We build trimming lines for moulders of car interior panels.
We need a robotic CO2 laser cutting cell: the machine on its base, with its first fixture. We supply guard, control cabinet, chiller and extraction.

1. Volume: 30 cells a year. Build cost aim: EUR 90,000 each, laser source included.
2. First part: a polypropylene panel 1,328 x 150 mm, 3 mm thick, with a 60 mm step. It has a 24 mm hole and a 24 x 36 mm slot along its length, 880 mm apart and offset 10 mm across.
3. Later parts: up to 1,400 x 700 x 500 mm. Tell us what cannot be reached.
4. Laser power: 650 W. Supply: 400 V three-phase, 15 kW, without the chiller.
5. Cut edges repeat within 0.2 mm from part to part.
6. Carry 2 kg of hoses and sensor at the nozzle.
7. Floor space 2,700 x 1,700 mm. With the arm parked it passes a 2,500 mm door.
8. Mass up to 1,700 kg. Our truck has tines 120 x 50 mm that spread to 1,150 mm outside.
9. The operator loads from the front, and both sides of the work stay open. A fixture returns to its place without new teaching.
10. The air carries plastic fume and dust. Aiming the beam must not let it in, and cleaning the lens must not lose the setting.
11. A knock against a fixture must not wreck the cutting head, and must end the emission. Nothing may drop when power fails.
12. Laser and electrical safety to EN ISO 11553-1 and EN 60204-1.
13. The maker is a fabrication and machining shop. Tooling may cost EUR 25,000 in all. Two fitters assemble the moving parts by hand, so no piece of these may exceed 30 kg.

---

**What reach, load and beam demand**

1. **Load cases.** Three cases size the machine: the arm stretched level with 2 kg at the nozzle, the head pointing down at the panel's far corners, and a run into an end stop at full speed. I allow about 80 kg for the arm, an estimate to be weighed.

2. **A column with a hanging arm.** A gantry over a 1,400 x 700 mm part needs posts or rails beside the work, which closes the sides. One 560 mm square column behind the work leaves front and sides open. A bracket carries the arm out over the fixture.

3. **Five axes, with the beam inside.** Common glass fibre does not pass CO2 light, so mirrors must carry it. A standard robot with a separate mirror arm would sweep a second set of joints past the panel. I send the beam through hollow joints instead. The beam is round, so turning the head about it changes nothing and a sixth axis is not needed.

4. **Axis 1 tilts 35° below level.** With a vertical axis, the rear edge of a 700 mm deep part would lie within 10 mm of the axis line, where the base must spin to follow a short cut. Tilted, the line passes about 800 mm away at panel height, and comes near only the top front edge of a 500 mm high part. The price is that gravity loads axis 1 at cos 35° = 82% of its full effect.

5. **Link lengths 585 and 680 mm.** At the panel's far corner, with the head vertical, the wrist is at most √((√(419² + 664²) + 116)² + 789²) ≈ 1,200 mm from the shoulder, whichever way the head's 116 mm offset points. The links give 1,265 mm.

**Joints with a hole through them**

6. **Coaxial drives.** A motor beside the bore, with a belt, would widen every link. Axes 1 to 4 each have a hollow strain wave reducer, frameless motor, brake and encoder on one line. Axis 4's reducer is chosen by its 29 mm bore, which leaves 0.5 mm around the 28 mm beam tube. Axis 5 has a 100 W servo with a gearhead and a bevel pair.

7. **Torque.** For axis 2, the estimated masses and levers give (13 × 0.29 + 11 × 0.585 + 11 × 0.935 + 1.8 × 1.3 + 2 × 1.445) × 9.81 ≈ 250 N m. The others follow in the same way:

| Axis | Gravity, N m | Rated, N m |
|---|---|---|
| 1 | 210 | 265 |
| 2 | 250 | 353 |
| 3 | 67 | 118 |
| 4 | 7 | 39 |
| 5 | 4 | 6 |

   The motors of axes 1 and 2 give 5.5 × 100 = 550 N m before losses, so the reducers set the limit. Their brakes hold 7 × 100 = 700 N m. Axis 1 has the least in hand for its load.

8. **Column stiffness.** The stretched arm puts about 1,190 N m on the column. Over 1.5 m, with I = 1.11 × 10⁻³ m⁴, that tilts it 8 µrad, or 0.02 mm at the nozzle. Bracket, door opening, skid and joints add to this.

9. **End stops that fold.** On axes 1 and 2 a keyed steel dog strikes two steel tubes, 6 mm outside and 4 mm inside. They yield at 2 × 15.7 mm² × 355 MPa = 11 kN. Axis 2's peak drive torque gives 755 / 0.09 = 8.4 kN, so driving gently into the stop does no harm. A full-speed hit folds the tubes. They are then renewed and the reducer is checked.

**Keeping 650 W clean and aimed**

10. **Eight mirrors.** At 99.5% each they pass 650 × 0.995⁸ = 624 W. A 38.1 mm mirror at 45° shows 26.9 mm, enough for the 25 mm bore.

11. **Aiming from outside.** Each mirror floats in, or is carried by a holder that floats in, an O-ring, and springs draw it onto three fine adjusters. Ten lip seals and nine O-rings shut the path. Dry air is to enter at the shutter, whose air port is not in the model yet, and leaves just above the lens.

12. **Shutter and dump.** The closed shutter turns the beam into a water-cooled dump. At 1.5 l/min, 650 W warm the water by 650 / (0.025 × 4,190) = 6 K.

13. **Breakaway head.** Six magnets hold the lens housing on three balls in V-grooves. The joint holds about 4 N m, so 4 / 0.132 = 30 N at the tip frees it in its weakest direction. At least one of three switches in series then opens the laser's enable. The same joint lets the lens come off for cleaning and return to its place.

**What EUR 90,000 and 30 cells a year allow**

14. **Sand-cast links.** The upper arm cut from solid would start as a 49 kg block (778 x 218 x 107 mm). Die-casting tools would break the tooling limit. Six aluminium parts are sand-cast in A356 on simple patterns, with draft, cored rooms and machined seats. A screwed and dowelled cover closes the upper arm against twist.

15. **Welded plate and tube for the frame.** Laser-cut S235 needs no tooling. Column pad, flange, bracket face and fixture strips lose 2 mm in facing after stress relief, so welding distortion does not reach the arm.

16. **Slotted fixture.** Seven 5 mm stations slot into two webs and carry the panel. One pin fits the panel's hole, the other the width of its slot. The fixture returns on a dowel and a diamond pin.

**Making**
- Skid, column, bracket, fixture: cut, welded, stress-relieved where faced, machined, painted.
- Arm base, shoulder, upper arm, elbow, forearm, shoulder hatch: sand-cast and machined.
- Short and collared tubes, motor cans, output flanges, shafts: turned. The three long beam tubes are sawn from drawn tube. Mirror blocks and wrist: milled from 6061.
- Conduit sockets, clamps, cleats, elbow hatch: printed in PA12, since their shapes are awkward and 30 sets do not pay for a mould.
- Bought: laser, shutter, reducers, motors, brakes, encoders, bearings, bevel gears, optics, seals, connectors.

**Assembly and service**
1. Anchor the floor plates, lower the skid over its four M24 jack screws and level it. Bolt on the column with 20 M16 screws.
2. Build the four joint drives on the bench.
3. Fit laser, shutter and feed tube, then arm base, shoulder, upper arm, elbow with forearm, wrist and head.
4. Aim the mirrors from the source outward.
5. Lay the harness. Seven conduits are gripped at both ends, and each span has its own slack. The motor leads of axes 2 to 5 unplug behind hatches or under conduit sockets.

**Check against the brief**
- 1, cost and volume: not costed. Castings, welded plate and printed fittings serve it. Parts and fitting hours for 30 cells a year must be added up against EUR 90,000 before release.
- 2, first panel: reach met with the head vertical, at most 1,200 of 1,265 mm. Head angles along the step to be tested.
- 3, later parts: missed at the edges of the full size. With the head vertical, the far lower corners take about 1,260 of 1,265 mm, so the arm is almost straight. At the top rear edge the wrist must then come within about 315 mm of the shoulder, and the elbow stops at 440 mm. Such a part must be turned round and clamped a second time, which brings that edge to the front: would you accept the longer cycle? The line of axis 1 passes close to the edge there, so whether the base can follow that cut at full speed is to be tested.
- 4, laser: missed as laid out. The source has 520 mm of length, and a full 650 W source needs about twice that. Cradle, beam height and hoses must follow the source ordered. Supply: met at rated load, 9.7 kW for the laser plus 2.9 kW at the joints, before drive losses. Short peaks of all axes at once are to be tested. At peak torque and full speed the joints would take 6.4 kW, and 9.7 + 6.4 = 16.1 kW is too much, so the controller in your cabinet must hold the drives together to 4.5 kW, losses included. Please set this limit before the first run. That leaves 15 − 9.7 − 4.5 = 0.8 kW for brakes and controls, and slows the fastest moves.
- 5, 0.2 mm: to be tested. Bevel play takes 0.05 mm at the focus and pin play 0.05 mm. The bevel pair is shimmed, not spring-loaded. Heat adds more: polypropylene grows about 0.12 mm per metre and K, so the end 1,149 mm from the round hole moves 0.14 mm per K. A difference of 1 K between panels then makes 0.24 mm, which misses the limit. Either the panels come equally warm, or the controller corrects the path for their temperature: which can you provide?
- 6, 2 kg: held against gravity by estimate, with about 2 N m to spare on axis 5. Motion at full speed to be tested. Breakaway to be tested: the load alone puts 2.6 of 4 N m on it when level, so the head block has two M4 threads for a sensor, above the magnets.
- 7, space: met with the short laser, 2,370 x 1,470 of 2,700 x 1,700 mm over the fixture, about 2,230 of 2,500 mm high. The laser's front stands 820 mm from the rear end, so a source of 1,040 mm would stick out 220 mm behind. That makes 2,590 of 2,700 mm, to be checked with the source ordered.
- 8, mass: met by estimate, 1,450 of 1,700 kg. Tunnels at 1,045 mm centres take the tines. The mass centres about 960 mm from the rear end, by estimate, so the cell would tip off tines in the front pair. The rails' inner walls are therefore left whole at the front tunnel, and only the rear pair lets tines through. The outer windows stay there, for the jack nuts. The middle of that pair lies about 660 mm from the rear end, so the truck carries the cell 300 mm off centre, with nearly 80% of it on one tine. Whether your truck may do so must be checked before the first lift.
- 9, access: met, as the column stands behind the work and nothing beside or in front of it. Fixture return to be tested.
- 10, clean optics: seals and outside aiming provided. The shutter's air port is missing and must be added before release; sealing to be tested.
- 11, knock and power loss: switches and brakes provided; release force and end stops to be tested.
- 12, standards: shutter and dump provided. The model has one chain of crash switches, but no two-channel enable yet; that circuit must be designed together with your cabinet. Assessment still to be done.
- 13, hand assembly: met by estimate, heaviest link with its drive about 23 of 30 kg. Tooling not costed: patterns and core boxes must be priced against EUR 25,000.
- Further limit: the conduits do not allow axes 3 and 4 to reach their ends together. The controller in your cabinet must prevent it, from the first run on, and must also keep the arm off column and junction box.

The model that follows still has the short laser, and it includes no second clamping for tall parts. We will not release it for building until the cradle fits the source you order. The second clamping stays open until you have answered on the longer cycle.

design.py (build123d, millimetres) builds the pieces and their assembly, and ends with product, the parts list, where each made piece names the folder of its shop programs. Its other words: bodies: what moves as one, the first standing still; joins: how the copies of a body hold; joints: a tree, each at 0 in the pose drawn; couples: gears, screws, belts and cables; cables: drawn only; order: each copy with the way it comes from, and how far; show: about six seconds of the product at work; prop: only held or worked on; yearly: how many are made in a year; spec: the ratings, loads, sizes and flows of such a product; drives: what moves each axis; tools: tool points with their payload; unit: two parts of one bought reducer or screw. Part 1 of 7:

FILE: design.py
"""Robotic CO2 laser cutting cell: a five-axis arm that guides the beam inside itself, hung from a column on a skid."""
import math
from bisect import bisect
from functools import cache
from itertools import accumulate
from types import SimpleNamespace as Sizes

from build123d import *


# ---- Screws and holes. Those through PA12 are set in thread locker, at a fifth of the usual torque
PITCH = {3: 0.5, 4: 0.7, 5: 0.8, 6: 1, 8: 1.25, 10: 1.5, 12: 1.75, 16: 2, 24: 3}
CLEAR = {3: 3.4, 4: 4.5, 5: 5.5, 6: 6.6, 8: 9, 10: 11, 12: 13.5, 16: 17.5}
HEAD_D = {3: 5.5, 4: 7, 5: 8.5, 6: 10, 8: 13, 10: 16, 12: 18, 16: 24}  # ISO 4762
KEY = {3: 2.5, 4: 3, 5: 4, 6: 5, 8: 6, 10: 8, 12: 10, 16: 14}
FIT, WIDE_FIT = 0.04, 0.14  # play of a pilot in a turned bore, and in a casting
SEAT_FIT, NIP = 0.015, 0.1  # a ground m5 bearing seat; what a clamped bearing ring stands proud
DOWEL_FIT, SHORT_DOWEL, LONG_DOWEL = 0.02, 16, 30  # a dowel hole is reamed so much under or over
MARK_D, MARK_DEPTH = 3, 2  # zero marks: the two of a joint line up at its zero, and so tell the encoder which motor turn it is on
CLINCH = {4: (5.4, 7.9), 5: (6.4, 8.7)}  # self-clinching nuts: hole, body
EYE_B, EYE_T, EYE_END, EYE_TUBE, TOOTHED_T = 8, 1.6, 14, 4.2, 0.5  # ring terminal for the earth wires, on a toothed washer
EYE_MOUTH = (EYE_END, 0, TOOTHED_T + EYE_TUBE / 2, -1, 0, 0)
BREAK, CUT_EDGE = 0.5, 0.3  # lead-in on turned edges; the break on those edges of plates that a hand meets
UP, DOWN = (Align.CENTER, Align.CENTER, Align.MIN), (Align.CENTER, Align.CENTER, Align.MAX)
WORLD = Pos(0, 0, 0)
FLIP, TO_X, TO_Y = Rot(180, 0, 0), Rot(0, 90, 0), Rot(-90, 0, 0)  # turn z to -z, x and y


def ring(pcd, count, z=0, start=0):
    return [Rot(0, 0, start + 360 * k / count) * Pos(pcd / 2, 0, z) for k in range(count)]


def spokes(pcd, angles, z=0):
    return [Rot(0, 0, angle) * Pos(pcd / 2, 0, z) for angle in angles]


def radial(d, z, angle):
    return Rot(0, 0, angle) * Pos(d / 2, 0, z) * TO_X


def grid(xs, ys, z=0):
    return [Pos(x, y, z) for x in xs for y in ys]


def under(places):
    return [place * FLIP for place in places]


def sunk(places, depth):
    return [place * Pos(0, 0, -depth) for place in places]


def on(frame, places):
    return [frame * place for place in places]


def both(size):
    return (-size, size)


# ---- Skid
FACING = 2  # milled off strips, pad, flange and bracket face once the weldments are stress-relieved
SKID_L, SKID_W, SKID_TOP = 2370, 1400, 260
RAIL_W, RAIL_H, RAIL_WALL, RAIL_R, RAIL_CAP = 120, 180, 10, 20, 5
RAIL_Y, RAIL_LOW = (SKID_W - RAIL_W) / 2, SKID_TOP - RAIL_H
WINDOW_X, WINDOW_L, WINDOW_H, WINDOW_R = (140, SKID_L / 2, SKID_L - 140), 180, 100, 10
CROSS_W, CROSS_H, CROSS_WALL, CROSS_R, CROSS_L = 200, 140, 8, 16, SKID_W - 2 * RAIL_W
BEAM_Y, BEAM_L = 250, WINDOW_X[1] - WINDOW_X[0] - CROSS_W  # two beams under the column
TUNNEL_H = WINDOW_H - CROSS_WALL  # the inner windows, level with the floors of the cross tubes: forks run through the skid, but not at its front, where the cell would tip off them
VENT = 8  # vents and drains a tube
PAD_L, PAD_T = 190, 20
FOOT_L, FOOT_W, FOOT_T, ANCHOR_X, ANCHOR_D = 215, 130, 20, 75, 18
JACK, JACK_L, JACK_NUT_AF, JACK_NUT_H, JACK_HOLE = 24, 120, 36, 21.5, 26  # the floor plates are anchored first, and the skid is lowered over their screws
JACKS = grid(WINDOW_X[::2], both(RAIL_Y))  # all four are set for a level floor
DECK_T, DECK_REAR, DECK_SEAM, DECK_FRONT, REAR_DECK_W, FRONT_DECK_W = 10, 70, 900, 2355, 1370, 1196
DECK_TOP = SKID_TOP + DECK_T
STRIP_X, STRIP_L, STRIP_W, STRIP_T, STRIP_Y = 1050, 1310, 80, 15 - FACING, 650
STRIP_HOLES = [1075 + 140 * k for k in range(10)]

# ---- Column and bracket
COLUMN_X, COLUMN_W, COLUMN_TOP, PLATE = 485, 560, 1990, 10
FLANGE_W, FLANGE_T, FLANGE_PITCH = 760, 25 - FACING, 140
COLUMN_FOOT = DECK_TOP + 2 * FLANGE_T
COLUMN_REAR, COLUMN_FRONT, COLUMN_IN = COLUMN_X - COLUMN_W / 2, COLUMN_X + COLUMN_W / 2, COLUMN_W - 2 * PLATE
FLANGE_SCREWS = [Pos((i - 2.5) * FLANGE_PITCH, (k - 2.5) * FLANGE_PITCH) for i in range(6) for k in range(6) if {i, k} & {0, 5}]
BEVEL_L, BEVEL_H = 120, 45  # the column's upper rear edge
RIB_Z, RIB_HOLE = (620, 1500, 1800), 400
DOOR, DOOR_W, DOOR_H, DOOR_T, DOOR_LAP = Pos(0, 1050, PLATE), 240, 600, 3, 25  # service door at the back
DOOR_SCREWS = grid(both((DOOR_W + DOOR_LAP) / 2), (-(DOOR_H + DOOR_LAP) / 2, 0, (DOOR_H + DOOR_LAP) / 2))
BACK = Location(Plane((COLUMN_REAR + PLATE, 0, 0), x_dir=(0, -1, 0), z_dir=(-1, 0, 0)))
INLETS = [Pos(x, 480, PLATE) * Rot(0, 0, -90) for x in (190, 125)]  # sockets for the cabinet's two plugs, arm and laser
INLET_L, INLET_W, INLET_SCREWS = 117, 57, grid(both(52.5), both(22.5), 6)  # surface housing, size 16B
COLUMN_EARTH = Pos(40, 480, PLATE)
HARNESS, LASER_CABLE, WATER_HOSE, AIR_HOSE = 26, 18, 19, 8
CLEAT_X, CLEAT_Z, CLEAT_L, CLEAT_W, CLEAT_H, CLEAT_SQUEEZE = 180, (1400, 1820), 90, 24, 25, 0.5  # grip cables and hoses on the back
CLEATS, HOSE_CLEATS = grid((CLEAT_X,), CLEAT_Z, PLATE), grid((-CLEAT_X,), CLEAT_Z, PLATE)
CLEAT_SCREWS, WASHER_T = grid(both(38), (0,)), 1.6
CLEAT_BORES, HOSE_BORES = ((14, HARNESS), (-18, LASER_CABLE)), ((21, WATER_HOSE), (-4, WATER_HOSE), (-24, AIR_HOSE))
SHELF, SHELF_L, SHELF_W, SHELF_T = Pos(COLUMN_REAR - 35, CLEAT_X, 500), 70, 150, 5  # water and purge air enter here, away from the sockets
WATER_COUPLING = Sizes(thread=24, pitch=1.5, flats=30, nut=6, body=22, length=45, tail=13, bore=10)
AIR_COUPLING = Sizes(thread=14, pitch=1, flats=17, nut=4, body=12, length=30, tail=6, bore=4)
WATER_INLETS, AIR_INLET = grid((0,), (-45, 5), SHELF_T), Pos(0, 50, SHELF_T)
TAIL_L = 25  # a hose is pushed so far over its tail, and crimped
LUG_X, LUG_Z, LUG_D, LUG_L, LUG_HEAD, LUG_HEAD_T = 220, 1910, 32, 40, 70, 10
TILT = 35  # axis 1 below the level
FACE_X, FACE_Z, FACE_W, FACE_H, FACE_T, AXIS_UP = 1316, 1772, 270, 280, 25 - FACING, 25
FACE_TOP, FACE_LOW = FACE_H / 2 - AXIS_UP, -FACE_H / 2 - AXIS_UP
BASE = Pos(FACE_X, 0, FACE_Z) * Rot(0, TILT, 0) * Pos(0, 0, AXIS_UP)  # x runs along axis 1
BRACKET_IN, PEAK, STRUT_Z, STRUT_X, STRUT_HOLE, BEAM_HOLE, BEAM_NOTCH = FACE_W - 2 * PLATE, -372, 1515, 930, 70, 60, 40
LEAD_WAY, ROOF_LEAD_X, FACE_LEAD_Z = 20, -190, 50  # the way of the first axis's leads
GROMMET_HOLE, GROMMET_BORE, GROMMET_D, GROMMET_LIP, GROMMET_BARB = 25, 19, 31, 2, 0.7
BELLY = (BASE * Pos(-FACE_T, 0, FACE_LOW)).position
NECK = -(BASE * Pos(PEAK, 0, 0)).position.Z + COLUMN_TOP
NECK_UP = NECK / math.cos(math.radians(TILT))  # where the bracket's back meets the column's top
NECK_X = (BASE * Pos(PEAK, 0, NECK_UP)).position.X
WING = (COLUMN_W - FACE_W) / 2
STRUT_ANGLE = math.degrees(math.atan2(BELLY.Z - STRUT_Z, STRUT_X - COLUMN_FRONT))
STRUT_L = math.hypot(BELLY.Z - STRUT_Z, STRUT_X - COLUMN_FRONT) - PLATE
BEVEL_ANGLE = math.degrees(math.atan2(BEVEL_H, BEVEL_L))

# ---- Axes: lengths, and the angles at which the arm stands, from the stretched arm
BASE_TO_SHOULDER, UPPER_ARM, FOREARM, HEAD_ASIDE, TIP = 465, 585, 680, 116, 180
Q1, Q2, Q3, Q4, Q5 = -7, 89, -104, 19, 84
SHOULDER = BASE * Pos(BASE_TO_SHOULDER, 0, 0) * Rot(Q1, 0, 0)
UPPER = SHOULDER * Rot(0, Q2, 0)
ELBOW = UPPER * Pos(UPPER_ARM, 0, 0) * Rot(0, Q3, 0)
FORE = ELBOW * Rot(Q4, 0, 0)
WRIST = FORE * Pos(FOREARM, 0, 0)
SWING = WRIST * Rot(0, Q5 - 90, 0)
HEAD = SWING * Pos(0, -HEAD_ASIDE, 0)  # the beam leaves along -z

# ---- Beam path: sealed from the laser to the head's coupling, where the purge air leaves just above the lens
TUBE_D, TUBE_BORE, TUBE_SEAT, DRAWN_SEAT, RUN_GAP = 28, 25, 28.05, 28.2, 1  # seats for a turned and for a drawn tube
LIP_D, LIP_W, LIP_WAY = 35, 4, 29  # a lip seal 28 x 35 x 4 at every joint, and the bore behind it
BLOCK, BLOCK_W, SOCKET = 25, 56, 8  # centre to face, width, depth of the sealed socket
BLOCK_FOOT, BLOCK_MOUTH = Pos(-BLOCK, 0, 0) * TO_X * Rot(0, 0, 90), Pos(0, -BLOCK, 0) * Rot(90, 0, 0)
BLOCK_PCD, BLOCK_SOLE, BLOCK_PILOT = 38, 5, 4  # each block stands on a pilot, a dowel and three screws, and stays there when its mirror comes off
BLOCK_SCREWS, BLOCK_DOWEL = spokes(BLOCK_PCD, (0, 105, 255)), spokes(BLOCK_PCD, (150,))[0]
POST_D, POST_FOOT_T, TUBE_COLLAR_T = 46, 10, 4
MUFF_D, MUFF_L, MUFF_STOP, MUFF_FUNNEL = 41, 30, 2, 3  # carries the seals of axes 1 and 4
# On axis 4 a guide on the cartridge centres the muff within 0.1 and takes the side load of the long tube. Its funnel finds the muff before the lip meets the elbow's tube
GUIDE_PLAY, MUFF_GUIDE_D, MUFF_GUIDE_T, MUFF_GUIDE_RIM, MUFF_GUIDE_HUB, MUFF_GUIDE_L, MUFF_GUIDE_FUNNEL, MUFF_GUIDE_NOTCH = 0.06, 72, 7, 3, 50, 28, 8, 18
MIRROR_D, MIRROR_T, MIRROR_BACK, MIRROR_POCKET, MIRROR_POCKET_DEPTH = 38.1, 8, 6, 39, 8
# A mirror's plate is screwed down for good and shuts the path. The mirror floats behind it in an O-ring, free to grow, and disc springs draw it onto three fine adjusters with 70 N.
# A turn of an adjuster swings the beam 8 mrad, and nothing has to be locked
MIRROR_PLATE_D, MIRROR_PLATE_T, MIRROR_PCD, MIRROR_SINK = 56, 9, 48, 3
MIRROR_REAR, MIRROR_FLOAT, MIRROR_TAPPED, JACK_PCD = MIRROR_T - MIRROR_BACK, 0.3, 5, 32
MIRROR_SEAL, MIRROR_CORD, MIRROR_GLAND, MIRROR_SEAL_Z = 38, 1.5, 40.5, 1.3
ADJUSTER_D, ADJUSTER_BUSH, ADJUSTER_OUT, ADJUSTER_L, ADJUSTER_TIP = 5, 6, 0.5, 8, 2
STACK_D, STACK_BORE, STACK_L, STACK_WELL, STUD_Z = 8, 3.2, 2.2, 8.5, 6  # five disc springs, 2.75 free and 1.5 flat
STACK_Z = STUD_Z - STACK_L
MITRE = Location(Plane(Vector(1, 1, 0).normalized() * MIRROR_BACK, x_dir=(0, 0, 1), z_dir=(1, 1, 0)))
MIRROR_SCREWS, MIRROR_JACKS = ring(MIRROR_PCD, 3, MIRROR_PLATE_T), ring(JACK_PCD, 3, MIRROR_REAR, 60)
TUBE_IN = SOCKET - RUN_GAP  # a tube reaches so far into a sealed socket
TUBE_END = BLOCK - TUBE_IN
FEED_BACK, LASER_Y, ARM_BEAM_Y = -505, -60, 228
FEED = (BASE * Pos(FEED_BACK, 0, 0)).position
LINK_TUBE_L = -LASER_Y - 2 * TUBE_END
LINK_SEAT = LINK_TUBE_L - BLOCK_PILOT + BREAK  # a link tube is the pilot of the second feed mirror
FEED_STAND_T, FEED_STAND_W, FEED_STAND_REAR, FEED_STAND_X = 30, 50, 905, 922
BUSH_T, BUSH_COLLAR, BUSH_COLLAR_T, BUSH_SLEEVE = 24, 70, 4, 55  # the bush sits in a bored seat, and its sleeve centres the muff of axis 1


def corner(frame, first, second):
    """The place of a mirror block whose two sockets look these ways."""
    return frame * Location(Plane((0, 0, 0), x_dir=-Vector(first), z_dir=Vector(first).cross(Vector(second))))


BLOCKS = [
    corner(Pos(FEED.X, LASER_Y, FEED.Z), (-1, 0, 0), (0, 1, 0)),
    corner(BASE * Pos(FEED_BACK, 0, 0), (1, 0, 0), (0, -1, 0)),
    corner(SHOULDER, (-1, 0, 0), (0, 1, 0)),
    corner(UPPER * Pos(0, ARM_BEAM_Y, 0), (0, -1, 0), (1, 0, 0)),
    corner(UPPER * Pos(UPPER_ARM, ARM_BEAM_Y, 0), (0, -1, 0), (-1, 0, 0)),
    corner(ELBOW, (1, 0, 0), (0, 1, 0)),
]
FEET = [block * BLOCK_FOOT for block in BLOCKS]
HEAD_CORNER, WRIST_CORNER = corner(WORLD, (0, 1, 0), (0, 0, -1)), corner(WRIST, (-1, 0, 0), (0, -1, 0))
HEAD_MITRE = HEAD_CORNER * MITRE
FEED_MOUTH = FEET[1] * Pos(0, 0, -FEED_STAND_T) * FLIP
MITRES = [*(block * MITRE for block in BLOCKS), HEAD * HEAD_MITRE, WRIST_CORNER * MITRE]

# ---- Laser
LASER_REAR, LASER_FRONT, LASER_CAP, LASER_W, LASER_H, LASER_WAIST = 325, 795, 25, 140, 172, 112
CRADLE_REAR, CRADLE_FRONT, CRADLE_W, CRADLE_T, CRADLE_GAP, SPACER_D = 300, 940, 220, 12, 13, 30
CRADLE_HOLE, CRADLE_WASHER_T = 14, 2  # the cradle shifts 2 each way to put the beam on axis 1
CRADLE_TOP = COLUMN_TOP + CRADLE_GAP + CRADLE_T
CRADLE_SCREWS = [Pos(360, LASER_Y - 92), Pos(730, LASER_Y - 92), Pos(545, LASER_Y + 92)]
LASER_SCREWS = grid((380, 740), (LASER_Y - 35, LASER_Y + 35))
SHUTTER_REAR, SHUTTER_FRONT, SHUTTER_W, SHUTTER_H = LASER_FRONT + LASER_CAP, FEED.X - BLOCK, 66, 100  # it butts on the laser, so that its recess alone sets the squeeze of the O-ring
SHUTTER_SCREWS = grid(((SHUTTER_REAR + SHUTTER_FRONT) / 2,), (LASER_Y - 20, LASER_Y + 20))
# Shut, the shutter's blade turns the beam into a dump on its side. 1.5 l/min of the laser's water take the whole 650 W at 6 K of rise, and a thermostat guards it
DUMP, DUMP_L, DUMP_W, DUMP_H = Pos((SHUTTER_REAR + SHUTTER_FRONT) / 2, LASER_Y - SHUTTER_W / 2, FEED.Z), 52, 45, 56
DUMP_PORTS, DUMP_THREAD, DUMP_PITCH, DUMP_TAPPED = on(DUMP * Pos(0, -DUMP_W / 2, DUMP_H / 2), [Pos(x, 0) * Rot(0, 0, 90) for x in both(13)]), 10, 1, 8
THERMOSTAT, THERMOSTAT_STUD, THERMOSTAT_H = DUMP * Pos(DUMP_L / 2, -DUMP_W / 2, 0) * TO_X, 6, 12
DUMP_TUBE, ELBOW_UP, ELBOW_REACH, BRANCH_BODY, BRANCH_L = 8, 15, 22, 18, 28
BRANCH = Pos(0, 0, WATER_COUPLING.nut + BRANCH_BODY / 2) * Rot(0, 0, -45) * TO_X  # where a hose nipple feeds the dump
LASER_PLUGS = [(Pos(11, -LASER_WAIST / 2 - 2, z) * Rot(90, 0, 0), d, length) for z, d, length in ((60, 20, 14), (34, 10, 10), (16, 10, 10))]  # supply, shutter and interlock
FEED_STAND_SCREWS = grid((FEED_STAND_X,), both(14))
WATER_PORTS, PORT_THREAD, PORT_THREAD_L = [Pos(x, LASER_Y + LASER_WAIST / 2, 45) * TO_Y for x in (380, 425)], 16, 10  # on the laser's far side
STAND_Y, STAND_UP, STAND_W, STAND_T, STAND_FOOT, STAND_H = -60, 50, 44, 10, 42, 110  # the purge regulator's stand on the bracket's back
STAND_SEAT = BASE * Pos(PEAK, STAND_Y, STAND_UP) * Rot(0, -90, 0)  # x runs up the slope
STAND = Pos(STAND_SEAT.position)
REGULATOR_W, REGULATOR_H, STEM_D, STEM_L, STEM_NUT = 44, 56, 8, 48, 20
REGULATOR = STAND * Pos(-STAND_T - REGULATOR_W / 2, 0, STAND_H - REGULATOR_H)
STAND_SCREWS = grid((8 - STAND_FOOT,), both(13), STAND_T)
REGULATOR_SCREWS = [place * TO_X for place in grid((REGULATOR_W / 2,), both(13), REGULATOR_H - 10)]

# ---- Joint cartridges. z points to the output, and the reducer's flange seats on z = 0
BIG_MOTOR = Sizes(od=115, stack=32, ends=6.5, gap_d=87, bore=72, rim=2.8, shaft_l=41, rear_d=131, screw=4, lead_r=50, lead=8, brake_d=88, shrink=0.1)
ELBOW_MOTOR = Sizes(od=100, stack=15, ends=5, gap_d=75, bore=62, rim=2.5, shaft_l=26, rear_d=116, screw=4, lead_r=42, lead=6, brake_d=66, shrink=0.09)
ROLL_MOTOR = Sizes(od=85, stack=13, ends=5.5, gap_d=63, bore=51, rim=2.2, shaft_l=21, rear_d=96, screw=3, lead_r=37, lead=6, brake_d=66, shrink=0.08)
J1 = Sizes(od=175, flange=14, pcd=158, count=12, screw=6, body=140, depth=40, out_z=30, in_z=-48, bore=46, shaft=55, out_d=118, out_pcd=88, out_screw=6, in_d=64, in_pcd=55, in_screw=4, can_d=186, can_t=16, motor=BIG_MOTOR)
J2 = Sizes(od=195, flange=16, pcd=180, count=18, screw=6, body=160, depth=44, out_z=32, in_z=-52, bore=52, shaft=62, out_d=134, out_pcd=100, out_screw=8, in_d=70, in_pcd=61, in_screw=4, can_d=195, can_t=8, motor=BIG_MOTOR)
J3 = Sizes(od=147, flange=11, pcd=132, count=12, screw=5, body=115, depth=32.5, out_z=25, in_z=-39.5, bore=36, shaft=44, out_d=97, out_pcd=72, out_screw=5, in_d=54, in_pcd=45, in_screw=4, can_d=147, can_t=15, motor=ELBOW_MOTOR)
J4 = Sizes(od=120, flange=9, pcd=108, count=12, screw=4, body=90, depth=27.5, out_z=21, in_z=-33.5, bore=29, shaft=35, out_d=76, out_pcd=57, out_screw=4, in_d=51, in_pcd=44, in_screw=3, can_d=120, can_t=8, motor=ROLL_MOTOR)
CAN_WALL, PILOT, AIR_GAP, OUT_SCREWS, HEAD_ROOM = 3, 3, 0.6, 12, 5
WINDING_GAP, SPIN_GAP = 2, 0.5  # air round the end windings, and round brake hub and encoder ring
SHAFT_FLAT, READER_PILOT, REGISTER = 1, 53, 1.5  # the flat drives the brake hub and clocks the encoder ring
SEAT_DOWEL_IN, OUT_DOWEL_IN = 9, 6  # an output's pin is pressed into its link on the bench and slips into the reducer, so that no press bears on the output bearing
# Hard stops of axes 1 and 2: a steel dog, keyed into the output, strikes two steel tubes on a block that six or five reducer screws hold. Dog and block are hardened; their screws are 10.9, in thread locker.
# The tubes bear the drive's peak torque unharmed, fold by up to 11 to stop arm, payload and rotor from full speed
DOG_W, DOG_HALF, DOG_FOOT, DOG_H, DOG_NOSE, DOG_LEAN, DOG_SOLE = 16, 13, 7, 6.5, 9, 9.5, 2.5
DOG_PLAY = 0.2  # of the milled key in its milled keyway
DOG_RELIEF, DOG_RELIEF_L = 1, 10  # room for the tubes' folds, beside the nose
DOG_FACES = {side: Pos(0, side * DOG_NOSE / 2) * Rot(0, 0, side * DOG_LEAN) for side in (-1, 1)}
BUFFER_D, BUFFER_BORE, BUFFER_L, BUFFER_PITCH, BUFFER_STUB, BUFFER_STUB_L, BUFFER_FLOOR, BUFFER_Z = 6, 4, 18, 9, 3, 2, 1, -3.5
STOP_SOLE, STOP_H, STOP_T, STOP_END, STOP_GAP, SUNK_HEAD = 5, 12.5, 14, 6, 0.5, 13.5
BASE_RANGE, SHOULDER_RANGE = 160, 130
STOP_1 = Sizes(dog=45, meets=BASE_RANGE + 0.5, screws=(150, 180, 210, 240, 270, 300), wall=15)
STOP_2 = Sizes(dog=0, meets=SHOULDER_RANGE + 1.5, screws=(140, 160, 180, 200, 220), wall=12)
JOURNAL, SHAFT_BORE, BEARING_D, BEARING_W, CAP_T, BRAKE_L, ENCODER_L, ENCODER_D, BRAKE_HUB = 35, 30, 47, 7, 9, 16, 7, 49, 42
ENCODER_SOCKET, ABUTMENT, FLOAT = (7, 12, 8), 37.5, 0.5  # the outer ring finds its place within FLOAT, and is bonded there
for m in (BIG_MOTOR, ELBOW_MOTOR, ROLL_MOTOR):
    m.winding = m.od - 2 * m.rim - 2
    m.room = m.winding + 2 * WINDING_GAP
for j, stop in ((J1, STOP_1), (J2, STOP_2)):
    j.stop, j.stop_screws = stop, spokes(j.pcd, stop.screws, j.flange + STOP_SOLE)
    j.screws = spokes(j.pcd, [angle for angle in range(0, 360, 360 // j.count) if angle not in stop.screws], j.flange)
    j.dog = spokes(j.pcd, (stop.dog,), j.out_z - PILOT)[0]
    j.stop_faces = [Rot(0, 0, side * stop.meets) * j.dog * face * Pos(0, side * BUFFER_L, BUFFER_Z) * Rot(side * 90, 0, 0) for side, face in DOG_FACES.items()]
    j.buffers = [face * Pos(x, 0) for face in j.stop_faces for x in both(BUFFER_PITCH / 2)]
for j, dowel in ((J1, 6), (J2, 6), (J3, 4), (J4, 4)):
    j.dowel = dowel
    j.seat_dowel, j.out_dowel = spokes(j.pcd, (180 / j.count,), -j.can_t)[0], spokes(j.out_pcd, (180 / OUT_SCREWS,), j.out_z)[0]
    j.pilot = j.body + 2 * CAN_WALL
    j.stack_z = j.in_z - 4 - j.motor.stack
    j.cap_z = j.in_z - j.motor.shaft_l - HEAD_ROOM
    j.end_z = j.cap_z - CAP_T - BRAKE_L - ENCODER_L


def cap_screws(motor):
    return under(ring((motor.rear_d + motor.room) / 2, 6, -CAP_T, 30))


def cap_earth(motor):
    return Rot(0, 0, 60) * Pos(motor.lead_r + 2, 0, -CAP_T) * FLIP * Rot(0, 0, 90)


def brake_screws(motor, z):
    return under(ring(motor.brake_d - 8, 3, z, 60))


# ---- Links
BASE_L, BASE_PLATE, BASE_PLATE_T, BASE_PLATE_DOWN, BASE_ROOM = 180, 260, 18, 20, 170
BASE_WALL = [(108, BASE_PLATE_T), (102, 21), (99, 28), (97, 60), (93, BASE_L)]  # radius, height
SPOT_FACE = 2
BASE_SCREWS = grid((BASE_PLATE_DOWN - 105, BASE_PLATE_DOWN + 105), both(105))
BASE_DOWELS, DOWEL_D, DOWEL_L = grid((BASE_PLATE_DOWN + 110,), both(55)), 10, 30
BASE_PAD_X, BASE_PAD_W, BASE_PAD_TOP, PAD_FACE = -106, 74, 110, 84
BASE_WINDOW, LID_L, LID_W, LID_T = Pos(BASE_PAD_X, 0, 70) * Rot(0, -90, 0), 56, 68, 3
RATING_ANGLE, RATING_L, RATING_W, RATING_T = -70, 36, 44, 2  # the rating plate lies in a milled recess
RATING, RATING_SCREWS = radial(186, 58, RATING_ANGLE), grid((0,), both(RATING_W / 2 - 5))
ARM_IN, ARM_WEB, ARM_WEB_TOP, ARM_OUT, ARM_WALL, COVER_T = 152, 189, 201, 259, 7, 4  # the upper arm's levels beside the arm's plane
HUB_D, BEAM_ROOT, BEAM_TIP, ARM_BLEND, ARM_DRAFT = (218, 168), 94, 52, 60, 1.2
CHANNEL_R = (24, 7)  # corners of the channel between the hubs
ARM_SLOPE = math.tan(math.radians(ARM_DRAFT))
# The cover closes the arm's section against twist: it lies on bare metal, on a dowel, a diamond pin and screws at close pitch
BEAM_BOSSES = [Pos(x, side * (BEAM_ROOT + (BEAM_TIP - BEAM_ROOT) * x / UPPER_ARM - 10)) for x in range(180, 481, 60) for side in (-1, 1)]
COVER_SCREWS = [*ring(HUB_D[0] - 20, 4, start=0)[1:], *on(Pos(UPPER_ARM, 0), ring(HUB_D[1] - 20, 4, start=180)[1:]), *BEAM_BOSSES[1:-1]]
COVER_DOWELS, COVER_DOWEL_D = [BEAM_BOSSES[0], BEAM_BOSSES[-1]], 6
COVER_LINE = Vector(1, 0, 0).get_signed_angle(COVER_DOWELS[1].position - COVER_DOWELS[0].position, Vector(0, 0, 1))  # the diamond pin's lands stand square to it
MIRROR_LIDS, MIRROR_WINDOW, MIRROR_LID_D, MIRROR_LID_T = grid((-32, UPPER_ARM + 22), (0,)), 76, 92, 2  # the mirrors are aimed through these, with the cover on
MIRROR_LID_SCREWS = ring((MIRROR_WINDOW + MIRROR_LID_D) / 2, 4, start=45)
HUB_GAP, HUB_SEAT = 2, ARM_BEAM_Y - BLOCK - TUBE_COLLAR_T  # milled room round each reducer; level of the hub tubes' collars
PIN_HALF = SHORT_DOWEL / 2  # shank and head of a small diamond pin
HUB_PIN = Pos(0, 0, PIN_HALF) * FLIP * Rot(0, 0, 90)  # the pilot centres each hub; a diamond pin, caught between two blind holes, only clocks it
ELBOW_SINK = 4  # keeps the screw heads under the mirror block
LEG_END, WALL, LEG_FLANGE, RIM_T, RIM_W = ARM_IN - 3, 7, 18, 12, 16
FORE_ROOT, FORE_TIP = 147, 590
SEAT_1 = BASE * Pos(BASE_L + J1.can_t, 0, 0) * TO_X * Rot(0, 0, 180)  # x of each seat points to where the leads come from
SEAT_2 = SHOULDER * Pos(0, ARM_WEB - J2.out_z, 0) * TO_Y * Rot(0, 0, 240)
SEAT_3 = ELBOW * Pos(0, ARM_WEB - J3.out_z, 0) * TO_Y * Rot(0, 0, 180)
SEAT_4 = FORE * Pos(FORE_ROOT - J4.can_t, 0, 0) * Rot(0, -90, 0)
OUT_1, OUT_2, OUT_3, OUT_4 = SEAT_1 * Rot(0, 0, Q1), SEAT_2 * Rot(0, 0, Q2), SEAT_3 * Rot(0, 0, -Q3), SEAT_4 * Rot(0, 0, Q4)
FLANGE_1 = Sizes(joint=J1, od=186, skirt_d=178, skirt_z=1, top=42, spigot=140, pcd=158, screw=6, sink=6, mark=270, foot=OUT_1.inverse() * FEET[2])
FLANGE_4 = Sizes(joint=J4, od=146, skirt_d=136, skirt_z=1 - J4.can_t, top=31, spigot=106, pcd=122, screw=5, sink=5.5, mark=180, foot=OUT_4.inverse() * FEET[5])
SPIGOT_L, TUBE_PAST, MARK_IN = 4, 14, 6  # a joint's tube reaches so far behind its cartridge; a zero mark lies so far from the seam
for f in (FLANGE_1, FLANGE_4):
    f.dowel = Pos(-f.pcd / 2, 0, f.top)
    f.collar = f.top + SPIGOT_L - PILOT
    f.tube_l = f.collar - f.joint.end_z + TUBE_PAST
MUFFS = [seat * Pos(0, 0, j.end_z - TUBE_PAST + TUBE_IN) for seat, j in ((SEAT_1, J1), (SEAT_4, J4))]
MUFF_SEAT = TUBE_PAST + RUN_GAP + MUFF_STOP
SEALS = [*(block * BLOCK_MOUTH for block in (*BLOCKS, WRIST_CORNER)), FEED_MOUTH, *MUFFS]
FEED_TUBE_L = BASE_L + J1.can_t + J1.end_z - MUFF_SEAT - (FEED_BACK + BLOCK + FEED_STAND_T - TUBE_IN)
FOREARM_TUBE_X = FORE_ROOT - J4.can_t - J4.end_z + MUFF_SEAT
HUB_TUBE_L, ARM_TUBE_L, FOREARM_TUBE_L = ARM_BEAM_Y - BLOCK - TUBE_END, UPPER_ARM - 2 * TUBE_END + RUN_GAP, FOREARM - BLOCK - FOREARM_TUBE_X
SHOULDER_BALL = Sizes(r=122, rim=42, leg_d=218, neck_d=212, neck_x=60, reach=BASE_TO_SHOULDER - BASE_L - J1.can_t - FLANGE_1.top, flange=FLANGE_1, joint=J2, clock=28)
ELBOW_BALL = Sizes(r=90, rim=35, leg_d=160, neck_d=154, neck_x=46, reach=FORE_ROOT - J4.can_t - FLANGE_4.top, flange=FLANGE_4, joint=J3, clock=0)
for ball in (SHOULDER_BALL, ELBOW_BALL):
    ball.rim_r = math.sqrt(ball.r ** 2 - ball.rim ** 2)
    ball.hatch = Location(Plane(Vector(1, -1, 0).normalized() * ball.rim, x_dir=(0, 0, -1), z_dir=(1, -1, 0)))
    ball.screws = ring(2 * round(ball.rim_r - 9), 3, start=ball.clock)
ELBOW_CASTING = ELBOW * Rot(0, 180, 0)
SHOULDER_BALL.out, SHOULDER_BALL.seat = on(SHOULDER.inverse(), (OUT_1, SEAT_2))
ELBOW_BALL.out, ELBOW_BALL.seat = on(ELBOW_CASTING.inverse(), (OUT_4, SEAT_3))
IN_ARM = (UPPER * TO_Y).inverse()
HATCH_WALL, HATCH_SEAT, HATCH_SINK, HATCH_SPOT = 5, 10, 30, 11
# x, half width, half height, fullness
FORE_SKIN = [(FORE_ROOT, 73, 73, 2), (200, 70, 70, 2), (270, 65, 64, 2), (390, 60, 57, 2.2), (450, 62, 51, 2.8), (500, 65, 45, 4.5), (FORE_TIP, 65, 41, 7)]
FORE_ROOM = [(FORE_ROOT - 40, 45, 45, 2), (165, 45, 45, 2), (195, 63, 63, 2), (270, 58, 57, 2), (390, 54, 50, 2.2), (450, 56, 44, 2.8), (500, 58, 38, 4), (560, 58, 33, 4.5), (585, 56, 22, 5), (650, 56, 22, 5)]
NOSE_W, NOSE_H, NOSE_L, NOSE_R, NOSE_PLAY = 122, 60, 16, 6, 0.1  # the forearm's spigot in the wrist
CHEEK_X, CHEEK_Y, CHEEK_H, CHEEK_R, CHEEK_DRAFT = 455, 66, 66, 24, 1.5  # a flat cheek on each side, before the wrist
FORE_PADS, PAD_ACROSS, SOCKET_PITCH = [(352, 66, 2), (495, 52, 1)], 68, 54  # x, height and number of conduit sockets
FORE_SOCKETS = [Pos(x + SOCKET_PITCH * (k - (count - 1) / 2), 0, z) for x, z, count in FORE_PADS for k in range(count)]

# ---- Wrist and head
CAP_BORE, CAP_BORE_L = 85, 16
BARREL_D, BARREL_BORE, WRIST_W, NECK_H, NECK_BLEND, WRIST_CAP_T, BARREL_PCD = 100, 84, 130, 82, 12, 10, 92
NECK_END = FORE_TIP - FOREARM
WRIST_CAP = WRIST * TO_Y * Pos(0, 0, WRIST_W / 2)  # it reaches in round the beam, and keeps the gears' grease from it
CAP_DISC, CAP_BODY, CAP_NOSE, CAP_FLOOR, CAP_STEP = 10, 62, 44, 15, 20
QUILL_D, QUILL_FLANGE, QUILL_PCD, QUILL_SEAT, QUILL_DOWEL_L = 44, 64, 54, 1, 12  # carries the wrist's mirror, which is aimed and drawn out from outside
QUILL_T, QUILL_WELL = 6, 30  # the flange floats on three fine adjusters, under disc springs; the mirror is drawn onto its seat by a fourth stack
QUILL_TOP = QUILL_SEAT + ADJUSTER_OUT + QUILL_T
QUILL_SEAL, QUILL_GROOVE, QUILL_SEAL_Z = 41, 41.8, -4
QUILL_SCREWS, QUILL_JACKS = ring(QUILL_PCD, 3, QUILL_TOP), ring(QUILL_PCD, 3, QUILL_SEAT, 60)
QUILL_DOWEL, QUILL_MITRE = Pos(0, QUILL_PCD / 2, QUILL_SEAT), WRIST_CAP.inverse() * MITRES[7]
WRIST_SCREWS = [Rot(turn, 0, 0) * Pos(NECK_END + NOSE_L / 2, y, NECK_H / 2) for turn in (0, 180) for y in both(40)]
WRIST_SINK = 6
GREASE_PORT = Pos(BARREL_D / 2, -15, 0) * TO_X
SERVO_X, SERVO_Y, SERVO_W, SERVO_BODY, SERVO_L, SERVO_PILOT, SERVO_PCD, SERVO_FLANGE, SERVO_SHAFT = -58, -35, 40, 38, 145, 30, 46, 5, 8
SERVO_ROOM_W, SERVO_ROOM_H = 114, 46
SERVO = Pos(SERVO_X, SERVO_Y, 0) * TO_X
MODULE, PINION_TEETH, CROWN_TEETH, TOOTH_FACE, BACKLASH = 1.25, 20, 60, 10, 0.005  # a lapped pair: 0.05 of play at the focus
SHIM = 0.5  # the crown's shims set the contact pattern; the servo's set the play, by 0.006 for each 0.025
SERVO_FLOOR = SERVO_X + SHIM
PINION_HUB, PINION_BACK, PINION_SET = 20, 50, 45
SPINDLE = Rot(90, 0, 0)  # z points from the wrist's centre to the head
ROLLER_BORE, ROLLER_D, ROLLER_W, ROLLER_Z = 40, 65, 10, 60
CARRIER_IN, RING_D, RING_T, RING_PCD = 54, 82, 6, 73
SPINDLE_NECK, SPINDLE_FLANGE, SPINDLE_FLANGE_T, CROWN_PCD, CROWN_WEB, CROWN_BACK = 46, 60, 6, 34, 47, 52
SWING_COLLAR = 44  # the swing tube turns with the crown gear, under its screws
CROWN_PILOT = 2.5  # the crown gear is centred in the bearing's inner ring, and clamps it
HEAD_W, HEAD_FLAT, HEAD_TOP, HEAD_LOW = 56, 26, 30, -40
SPINDLE_END = HEAD_ASIDE - HEAD_FLAT
HEAD_FOOT = HEAD_CORNER * Pos(BLOCK - HEAD_FLAT, 0, 0) * BLOCK_FOOT
BOLTED_FEET = [*FEET, HEAD * HEAD_FOOT]
# Breakaway: six magnets (300 N) draw three balls into V-grooves. It holds 4 N m, lets go at 30 to 70 N across the tip, and opens a crash switch.
# The lens housing is pulled off here for cleaning, with its centring and focus, and goes back one way only
COUPLING_LOW, COUPLING_GAP, COUPLING_PCD, COUPLING_SINK = -48, 0.2, 47, 3.5
HOUSING_TOP = COUPLING_LOW - COUPLING_GAP
COUPLING_SCREWS = under(ring(COUPLING_PCD, 3, COUPLING_LOW, 30))
BALL_D, BALL_PCD, BALL_SINK, VEE_L = 6, 60, 4, 2
BALLS = spokes(BALL_PCD, (90, 205, 335), HOUSING_TOP)
VEE_DEPTH = BALL_D / 2 * (1 + math.sqrt(2)) - BALL_SINK - COUPLING_GAP
MAGNET_D, MAGNET_T, MAGNETS = 15, 8, ring(51, 6, HOUSING_TOP)
# A hub on the housing joins three switches in series. One lies opposite each ball, so that one opens within 2.5 of travel at the tip, whichever way the head is knocked
SWITCH_D, SWITCH_L, SWITCH_ANGLES, SWITCH_WAY = 4, 10, (30, 150, 270), 8
SWITCHES = spokes(BALL_PCD, SWITCH_ANGLES, HOUSING_TOP)
SWITCH_HUB_ANGLE, SWITCH_HUB_W, SWITCH_HUB_H, SWITCH_HUB_T, SWITCH_HUB_SINK, SWITCH_HUB_D, SWITCH_HUB_Z = 225, 24, 14, 11, 3, 66, -65.5
SWITCH_HUB, SWITCH_HUB_SCREWS = radial(SWITCH_HUB_D, SWITCH_HUB_Z, SWITCH_HUB_ANGLE), grid((0,), both(7))
SWITCH_FLAT = SWITCH_HUB_H / 2 + 1
# A saddle on the head block grips gas hose and switch lead along axis 5, so that the swing only twists them, and pulls on nothing that the magnets hold
SADDLE = Location(Plane((-HEAD_W / 2, 5, -21), x_dir=(0, 0, 1), z_dir=(-1, 0, 0)))
SADDLE_L, SADDLE_W, SADDLE_H, SADDLE_SCREWS, SADDLE_SQUEEZE = 28, 10, 9, grid(both(9.5), (0,)), 0.3
SADDLE_WAYS = ((-2, 6), (4, 2))  # place and diameter of hose and lead
# Threads for a sensor on the block's other side, so that its weight does not hang on the magnets
SENSOR_SEAT, SENSOR_SCREWS = Location(Plane((HEAD_W / 2, 5, -23), x_dir=(0, 0, 1), z_dir=(1, 0, 0))), grid(both(9), (0,))
LENS_D, LENS_T, LENS_Z = 27.9, 3, -62  # the focus lies 7.5 beyond the nozzle
LENS_THREAD, LENS_TAPPED, LENS_KNOB, LENS_KNOB_T, FINE, RELIEF = 30, 8.5, 34, 4, 1, 2  # the sleeve screws down on the lens; pitch and run-out of the head's threads
CORD, SEAL_GAP, SEAL_GROOVE, LENS_SEAL, CONE_SEAL, GAS_WAY, GAS_HOLE = 2, 1.6, 2.6, 24, 26, 22, 3  # two O-rings, squeezed 20%, shut the gas in; no screw lies inside them
HOUSING_D, HOUSING_SLIM, HOUSING_BORE, HOUSING_WEB, HOUSING_LOW = 70, 64, 48, -74, -100
COLLAR_D, COLLAR_TOP, COLLAR_LOW, GAS_Z, GAS_SPOT, GAS_SINK = 76, -74, -88, -67.5, 12, 0.6
CONE_TOP, CONE_FLANGE, CONE_STEP, CONE_D, CONE_END, CONE_END_D = HOUSING_WEB, 52, -116, 36, -164, 16
FOCUS, FOCUS_OUT, FOCUS_THREAD, FOCUS_GRIP, LOCK_RING_T = 3, 7, 28, 6, 5  # the cone screws 3 in to stand off from plastics, or 7 out to cut sheet close under the nozzle, and a ring locks it
FOCUS_IN = FOCUS_OUT + FOCUS_GRIP
FOCUS_TAPPED = FOCUS_IN + FOCUS + RELIEF
CONE_SHOULDER = CONE_STEP - LOCK_RING_T - FOCUS
GLAND_D, GLAND_TOP, GLAND_Z, GLAND_SEAL, GLAND_CORD, GLAND_GROOVE, GLAND_W = 24, -82, -85, 21, 1.5, 21.5, 2  # the cone's nose, sealed in its holder
CENTRING_Z, CENTRING_L, POINT_R, POINT_FLAT = (COLLAR_TOP + COLLAR_LOW) / 2, 20, 21, 1
CONE_SPIGOT, GROOVE_D, GROOVE_LOW = HOUSING_BORE - 2, 40, CENTRING_Z - 3  # three cone points shift the nozzle by up to 1, and lift it against its seal
NOZZLE_THREAD, NOZZLE_PITCH, NOZZLE_THREAD_L, NOZZLE_RELIEF, NOZZLE_BORE, NOZZLE_FLATS = 10, 1, 12, 8.5, 2.5, 13
NOZZLE_MOUTH, NOZZLE_MOUTH_L, NOZZLE_WAY, NOZZLE_LAND = 6.5, 9, 5, 4  # the bore narrows with the beam
CONE_THREAD_L, CONE_NECK, CONE_BORE, CONE_MOUTH = 15, 20, 18, 20
CENTRING = [place * TO_X for place in ring(COLLAR_D, 3, CENTRING_Z, 210)]
GAS_PORT = Rot(0, 0, 180) * Pos(HOUSING_D / 2 - GAS_SINK, 0, GAS_Z) * TO_X

# ---- Junction box and dress
SHEET, BOX_REAR, BOX_FRONT, BOX_TOP, STRAP_T, STRAP_L, STRAP_IN, STRAP_DROP = 2, -232, -22, 277, 3, 175, 35, 36
BOX_X, BOX_L, BOX_LOW = (BOX_REAR + BOX_FRONT) / 2, BOX_FRONT - BOX_REAR, FACE_TOP + 2 * STRAP_T
BOX_H, TRAY_W = BOX_TOP - BOX_LOW, FACE_W - 2 * SHEET - 2
BOX = BASE * Pos(BOX_X, 0, BOX_LOW)
STRAP_SCREW_X, STRAP_SCREW_Z, PILLAR_X, PILLAR_Y = 65, -26, 70, 115
PILLARS, PILLAR_L = grid(both(PILLAR_X), both(PILLAR_Y)), BOX_H - 2 * SHEET
BOX_SOCKETS = [Pos(BOX_L / 2, y, z) * TO_X for y, z in ((-15, 100), (90, 120))]
TOP_SOCKET, ANGLE_H = Pos(22, 105, BOX_H), 36
BOX_VENTS, BOX_VENT_D = grid((-32, -14), (50, 85)), 7
BOX_PLUG, BOX_FITTINGS = Pos(15, 54, BOX_H), grid((20,), (-50, -28, -6), BOX_H + SHEET)
BOX_LID, BOX_LID_L, BOX_LID_W, BOX_LID_LAP = Pos(12, -40, BOX_H), 144, 126, 14  # over the terminal block
BOX_LID_SCREWS = grid(both(BOX_LID_L / 2 - 6), both(BOX_LID_W / 2 - 6))
PLUG_L, PLUG_W, PLUG_H, PLUG_FOOT, PLUG_FOOT_L, PLUG_CUT = 93.5, 43, 78, 6, 113, (82, 35)  # bulkhead housing, size 16B
PLUG_SCREWS = grid(both(51.5), both(16), PLUG_FOOT)
PORT_HOLE, UNION, UNION_AF, UNION_NUT, UNION_OUT, UNION_IN = 32, 14, 17, 4, 18, 17
BOX_EARTH = Pos(-20, 90, SHEET)
BOARD_L, BOARD_W, BOARD_T, BOARD_UP, STANDOFF_D = 70, 130, 1.6, 10, 4.2
BOARD_SCREWS = grid(both(BOARD_L / 2 - 5), both(BOARD_W / 2 - 5))
BOARD_IN, BOARD_OUT = Vector(-22, 0), [Vector(22, 20 * k) for k in range(-2, 3)]  # terminals
CONDUIT, THIN_CONDUIT, HOSE = 26, 21, 6
FINGER_HOLE, LEAD_PLUG_D, LEAD_PLUG_L = 38, 18, 50  # each drive's plug is drawn out on its loop, through a hatch or the hole under a conduit socket
LEAD_PLUGS = [SHOULDER * Pos(-45, -72, 5) * TO_X, ELBOW * Pos(-25, 18, -45) * TO_X, FORE * Pos(400, 32, -18) * Rot(0, -90, 0), FORE * Pos(505, 34, -18) * Rot(0, -90, 0)]  # axes 2 to 5
TERMINALS, TERMINALS_L, TERMINALS_W, TERMINALS_H, TERMINALS_EAR = Pos(0, -88, SHEET), 132, 32, 28, 4  # every lead of the arm plugs in here
TERMINAL_SCREWS, TERMINAL_PLUGS = grid(both(TERMINALS_L / 2 + 7), (0,), TERMINALS_EAR), on(BOX * TERMINALS, grid(range(-26, 55, 20), (0,), TERMINALS_H))
AXIS_PLUGS = [TERMINAL_PLUGS[k] for k in (0, 2, 3, 1, 4)]  # axes 1 to 5
RIB_DEEP, RIB_W, RIB_IN, SEATED = 0.5, 1.5, 6, 10  # a rib in each socket snaps into the conduit's corrugation
SOCKET_L, SOCKET_W, SOCKET_T, SOCKET_WALL, SOCKET_H = 50, 64, 8, 5, 28
SOCKET_SCREWS, ANGLE_SCREWS = grid((0,), both(25), SOCKET_T), [Pos(-25, y, SOCKET_T) for y in both(18)]
TRAY_NUTS = sunk(on(BOX_SOCKETS[0], ANGLE_SCREWS) + on(BOX_SOCKETS[1], SOCKET_SCREWS), SOCKET_T) + [BOX_EARTH] + on(TERMINALS, sunk(TERMINAL_SCREWS, TERMINALS_EAR))
HOOD_NUTS = on(BOX_PLUG, sunk(PLUG_SCREWS, PLUG_FOOT)) + on(TOP_SOCKET, sunk(ANGLE_SCREWS, SOCKET_T)) + on(BOX_LID, BOX_LID_SCREWS)
STRAP_NUTS = grid(both(PILLAR_X), (PILLAR_Y,))

SOCKETS = [*on(BOX, BOX_SOCKETS), *on(FORE, FORE_SOCKETS), BOX * TOP_SOCKET]
GUIDE_AT, GUIDE_L, GUIDE_W, GUIDE_H, GUIDE_UP, GUIDE_Y, GUIDE_FLOOR = Pos(-60, 30, 126), 110, 94, 70, 42, 29, 8
GUIDE, ELBOW_HATCH = SHOULDER * GUIDE_AT, ELBOW_CASTING * ELBOW_BALL.hatch
GUIDE_SCREWS, DROP_D, GUIDE_END = grid(both(35), (0,)), 19, 16
HOSE_Y, HOSE_UP = (18, 27, 36), 60
PORT_X, PORT_L = -42, 30
HATCH_PORTS, HOSE_PORT = [Pos(PORT_X, y, z) for y, z in ((31, 126), (0, 102), (-31, 78))], Pos(0, 18, 58)
HATCH_CONDUITS = (CONDUIT, THIN_CONDUIT, THIN_CONDUIT)
CLAMP_W, CLAMP_FOOT, CLAMP_FOOT_T, CLAMP_OUT, CLAMP_DROP, CLAMP_LOW, CLAMP_HIGH, CLAMP_RIM = 20, 52, 16, 52, 154, -128, -100, 17
CLAMP_BORES, JAW_TOP, JAW_NUT_H = ((CLAMP_LOW, CONDUIT), (CLAMP_HIGH, THIN_CONDUIT)), -77, 3.2
JAW_SCREWS = [Pos(CLAMP_OUT + CLAMP_RIM, 0, z) * TO_X for z in (JAW_TOP - 6, 6 - CLAMP_DROP)]
CLAMP_SCREWS, CLAMP_SINK = grid((-44, -20), (0,), CLAMP_FOOT_T), 8
BEAM_SLOPE = math.degrees(math.atan2(BEAM_ROOT - BEAM_TIP, UPPER_ARM))
CLAMPS = [Pos(0, BEAM_ROOT) * Rot(0, 0, -BEAM_SLOPE) * Pos(x, 0) * Rot(0, 0, 90) for x in (270, 385)]
TIE = UPPER * Location(Plane((-126, 156, 136), x_dir=(-2, 4, -11), z_dir=(5, 8, 2)))  # holds both conduits off the hub
TIE_PITCH, TIE_W, TIE_LEVEL, TIE_STALK, TIE_FOOT_T, TIE_BORE, TIE_BELL = 40, 18, 170, 62, 6, 30, 3.5
TIE_FOOT = Rot(0, 0, -141) * Pos(HUB_D[0] / 2 - ARM_SLOPE * (ARM_OUT - TIE_LEVEL), 0, TIE_LEVEL) * Rot(0, 90 + ARM_DRAFT, 0)
TIE_SADDLE, TIE_ROOT, TIE_SCREWS = (36, 40), 18, grid(both(13), (0,), TIE_FOOT_T)
COVER = UPPER * TO_Y * Pos(0, 0, ARM_OUT)

# ---- Fixture
FIXTURE_X, FIXTURE_W, FIXTURE_L, FIXTURE_T, SLOT_PLAY = 2055, 310, 1470, 5, 0.4
FIXTURE_Z = SKID_TOP + STRIP_T + FIXTURE_T
FIXTURE = Pos(FIXTURE_X, 0, FIXTURE_Z)
FIXTURE_SCREWS = grid((STRIP_HOLES[6] - FIXTURE_X, STRIP_HOLES[8] - FIXTURE_X), both(STRIP_Y))
STATION_Y, STATION_W, STATION_H = (-645, -440, -260, -20, 255, 440, 625), 185, 228
WEB_X, WEB_FROM, WEB_TO, WEB_H = 53, -690, 660, 125
NARROW_TAB, WIDE_TAB, LOW_SEAT, HIGH_SEAT = 36, 110, 268, 328
SETTING_HOLE, SETTING_IN, WEB_HOLE = 6, 12, (-670, 72)  # rods through these line the plates up for welding
PANEL_W, PANEL_T, PANEL_LIP, PANEL_END, PANEL_STEPS = 150, 3, 8, 665, (-235, -165, 120, 215)
STRIP_DOWEL_X, FIXTURE_DOWEL_L = 110, 20  # off the middle, so that the fixture goes back one way round, on a dowel and a diamond pin
FIXTURE_DOWELS = grid((STRIP_DOWEL_X,), both(STRIP_Y))
PANEL_HOLE, PANEL_SLOT, PIN_PLAY, PIN_SHANK, PIN_OUT = 24, 36, 0.05, 10, 45  # one pin stands in the panel's round hole and one in a slot
PINS = [Pos(-15, STATION_Y[1] - PIN_OUT), Pos(-25, STATION_Y[5] - PIN_OUT)]
LEDGE_W, LEDGE_TOP = 30, LOW_SEAT - 4

# ---- At work: along the panel and over its step, then the front and the rear lip
SHOW = [  # base, shoulder, elbow, roll, swing, seconds, and whether the beam cuts
    (-37.3, 9.4, 0.8, 23.1, -25.5, 0.7, False), (-36.1, -1, 21.5, 27, -33, 0.4, False), (-24.4, 0.3, 13, 11.8, -27.5, 0.3, True),
    (-9.9, 0.2, 7.9, -3.3, -22.3, 0.3, True), (-0.8, 2.3, -0.1, -12.1, -16.4, 0.2, True), (19.6, 1.5, 1.1, -30.2, -16.8, 0.3, True),
    (37.1, 2.3, 4.7, -46.7, -22, 0.3, True), (43.4, 0.5, 15, -55.6, -29.4, 0.2, True), (53.2, 0.6, 25.1, -71.8, -36, 0.3, True),
    (60.5, -12.3, 6.3, -71.8, 10.3, 0.5, False), (31.3, -29.6, 34, -46.1, 41.8, 0.5, False), (13, -29.7, 31.1, -26, 45.7, 0.3, True),
    (15.3, -9.2, -4.7, -26.6, 11, 0.4, False), (10.6, 18.5, -2.3, -19, -85.2, 0.4, False), (14, 13.2, 5.9, -23.3, -94.2, 0.2, False),
    (24.9, 13.2, 7.1, -28.7, -95.4, 0.3, True), (19, 16.1, -10, -28.8, -42.1, 0.3, False), (0, 0, 0, 0, 0, 0.3, False),
]

HOLES, PROFILES = [], []  # what the last piece asks of drill and lathe


def holes(places, d, depth, kind="drill"):
    """Plain holes that run down from each place; kind is drill, ream, flat, cut or blind."""
    with Locations(*places):
        Cylinder(d / 2, depth, align=DOWN, mode=Mode.SUBTRACT)
    HOLES.append(Sizes(places=places, d=d, depth=depth, kind=kind, through=kind not in ("flat", "blind")))


def tapped(places, d, depth, through=False):
    """Threads; a blind one has three pitches of core hole under it."""
    with Locations(*places):
        Cylinder(d / 2, depth, align=DOWN, mode=Mode.SUBTRACT)
        if not through:
            Cylinder((d - PITCH[d]) / 2, depth + 3 * PITCH[d], align=DOWN, mode=Mode.SUBTRACT)
    HOLES.append(Sizes(places=places, d=d, depth=depth, kind="tap", through=through))


def screw_holes(places, d, depth, sink=0):
    holes(places, CLEAR[d], depth)
    if sink:
        holes(places, HEAD_D[d] + 1, sink, "flat")


def dowel_holes(places, d, depth, tight=False, through=True):
    """Reamed for a dowel that is pressed in or slips in; a blind one is drilled a little deeper."""
    size = d - DOWEL_FIT if tight else d + DOWEL_FIT
    with Locations(*places):
        Cylinder(size / 2, depth, align=DOWN, mode=Mode.SUBTRACT)
        if not through:
            Cylinder((d - 0.3) / 2, depth + 1, align=DOWN, mode=Mode.SUBTRACT)
    HOLES.append(Sizes(places=places, d=size, depth=depth, kind="ream", through=through))


def blind_holes(places, d, depth):
    """Holes that end in the drill's point."""
    holes(places, d, depth, "blind")
    with Locations(*sunk(places, depth)):
        Cone(0, d / 2, 0.3 * d, align=DOWN, mode=Mode.SUBTRACT)


def zero_mark(place):
    blind_holes([place], MARK_D, MARK_DEPTH)


def clinch_holes(places, d, thickness):
    holes(places, CLINCH[d][0], thickness)
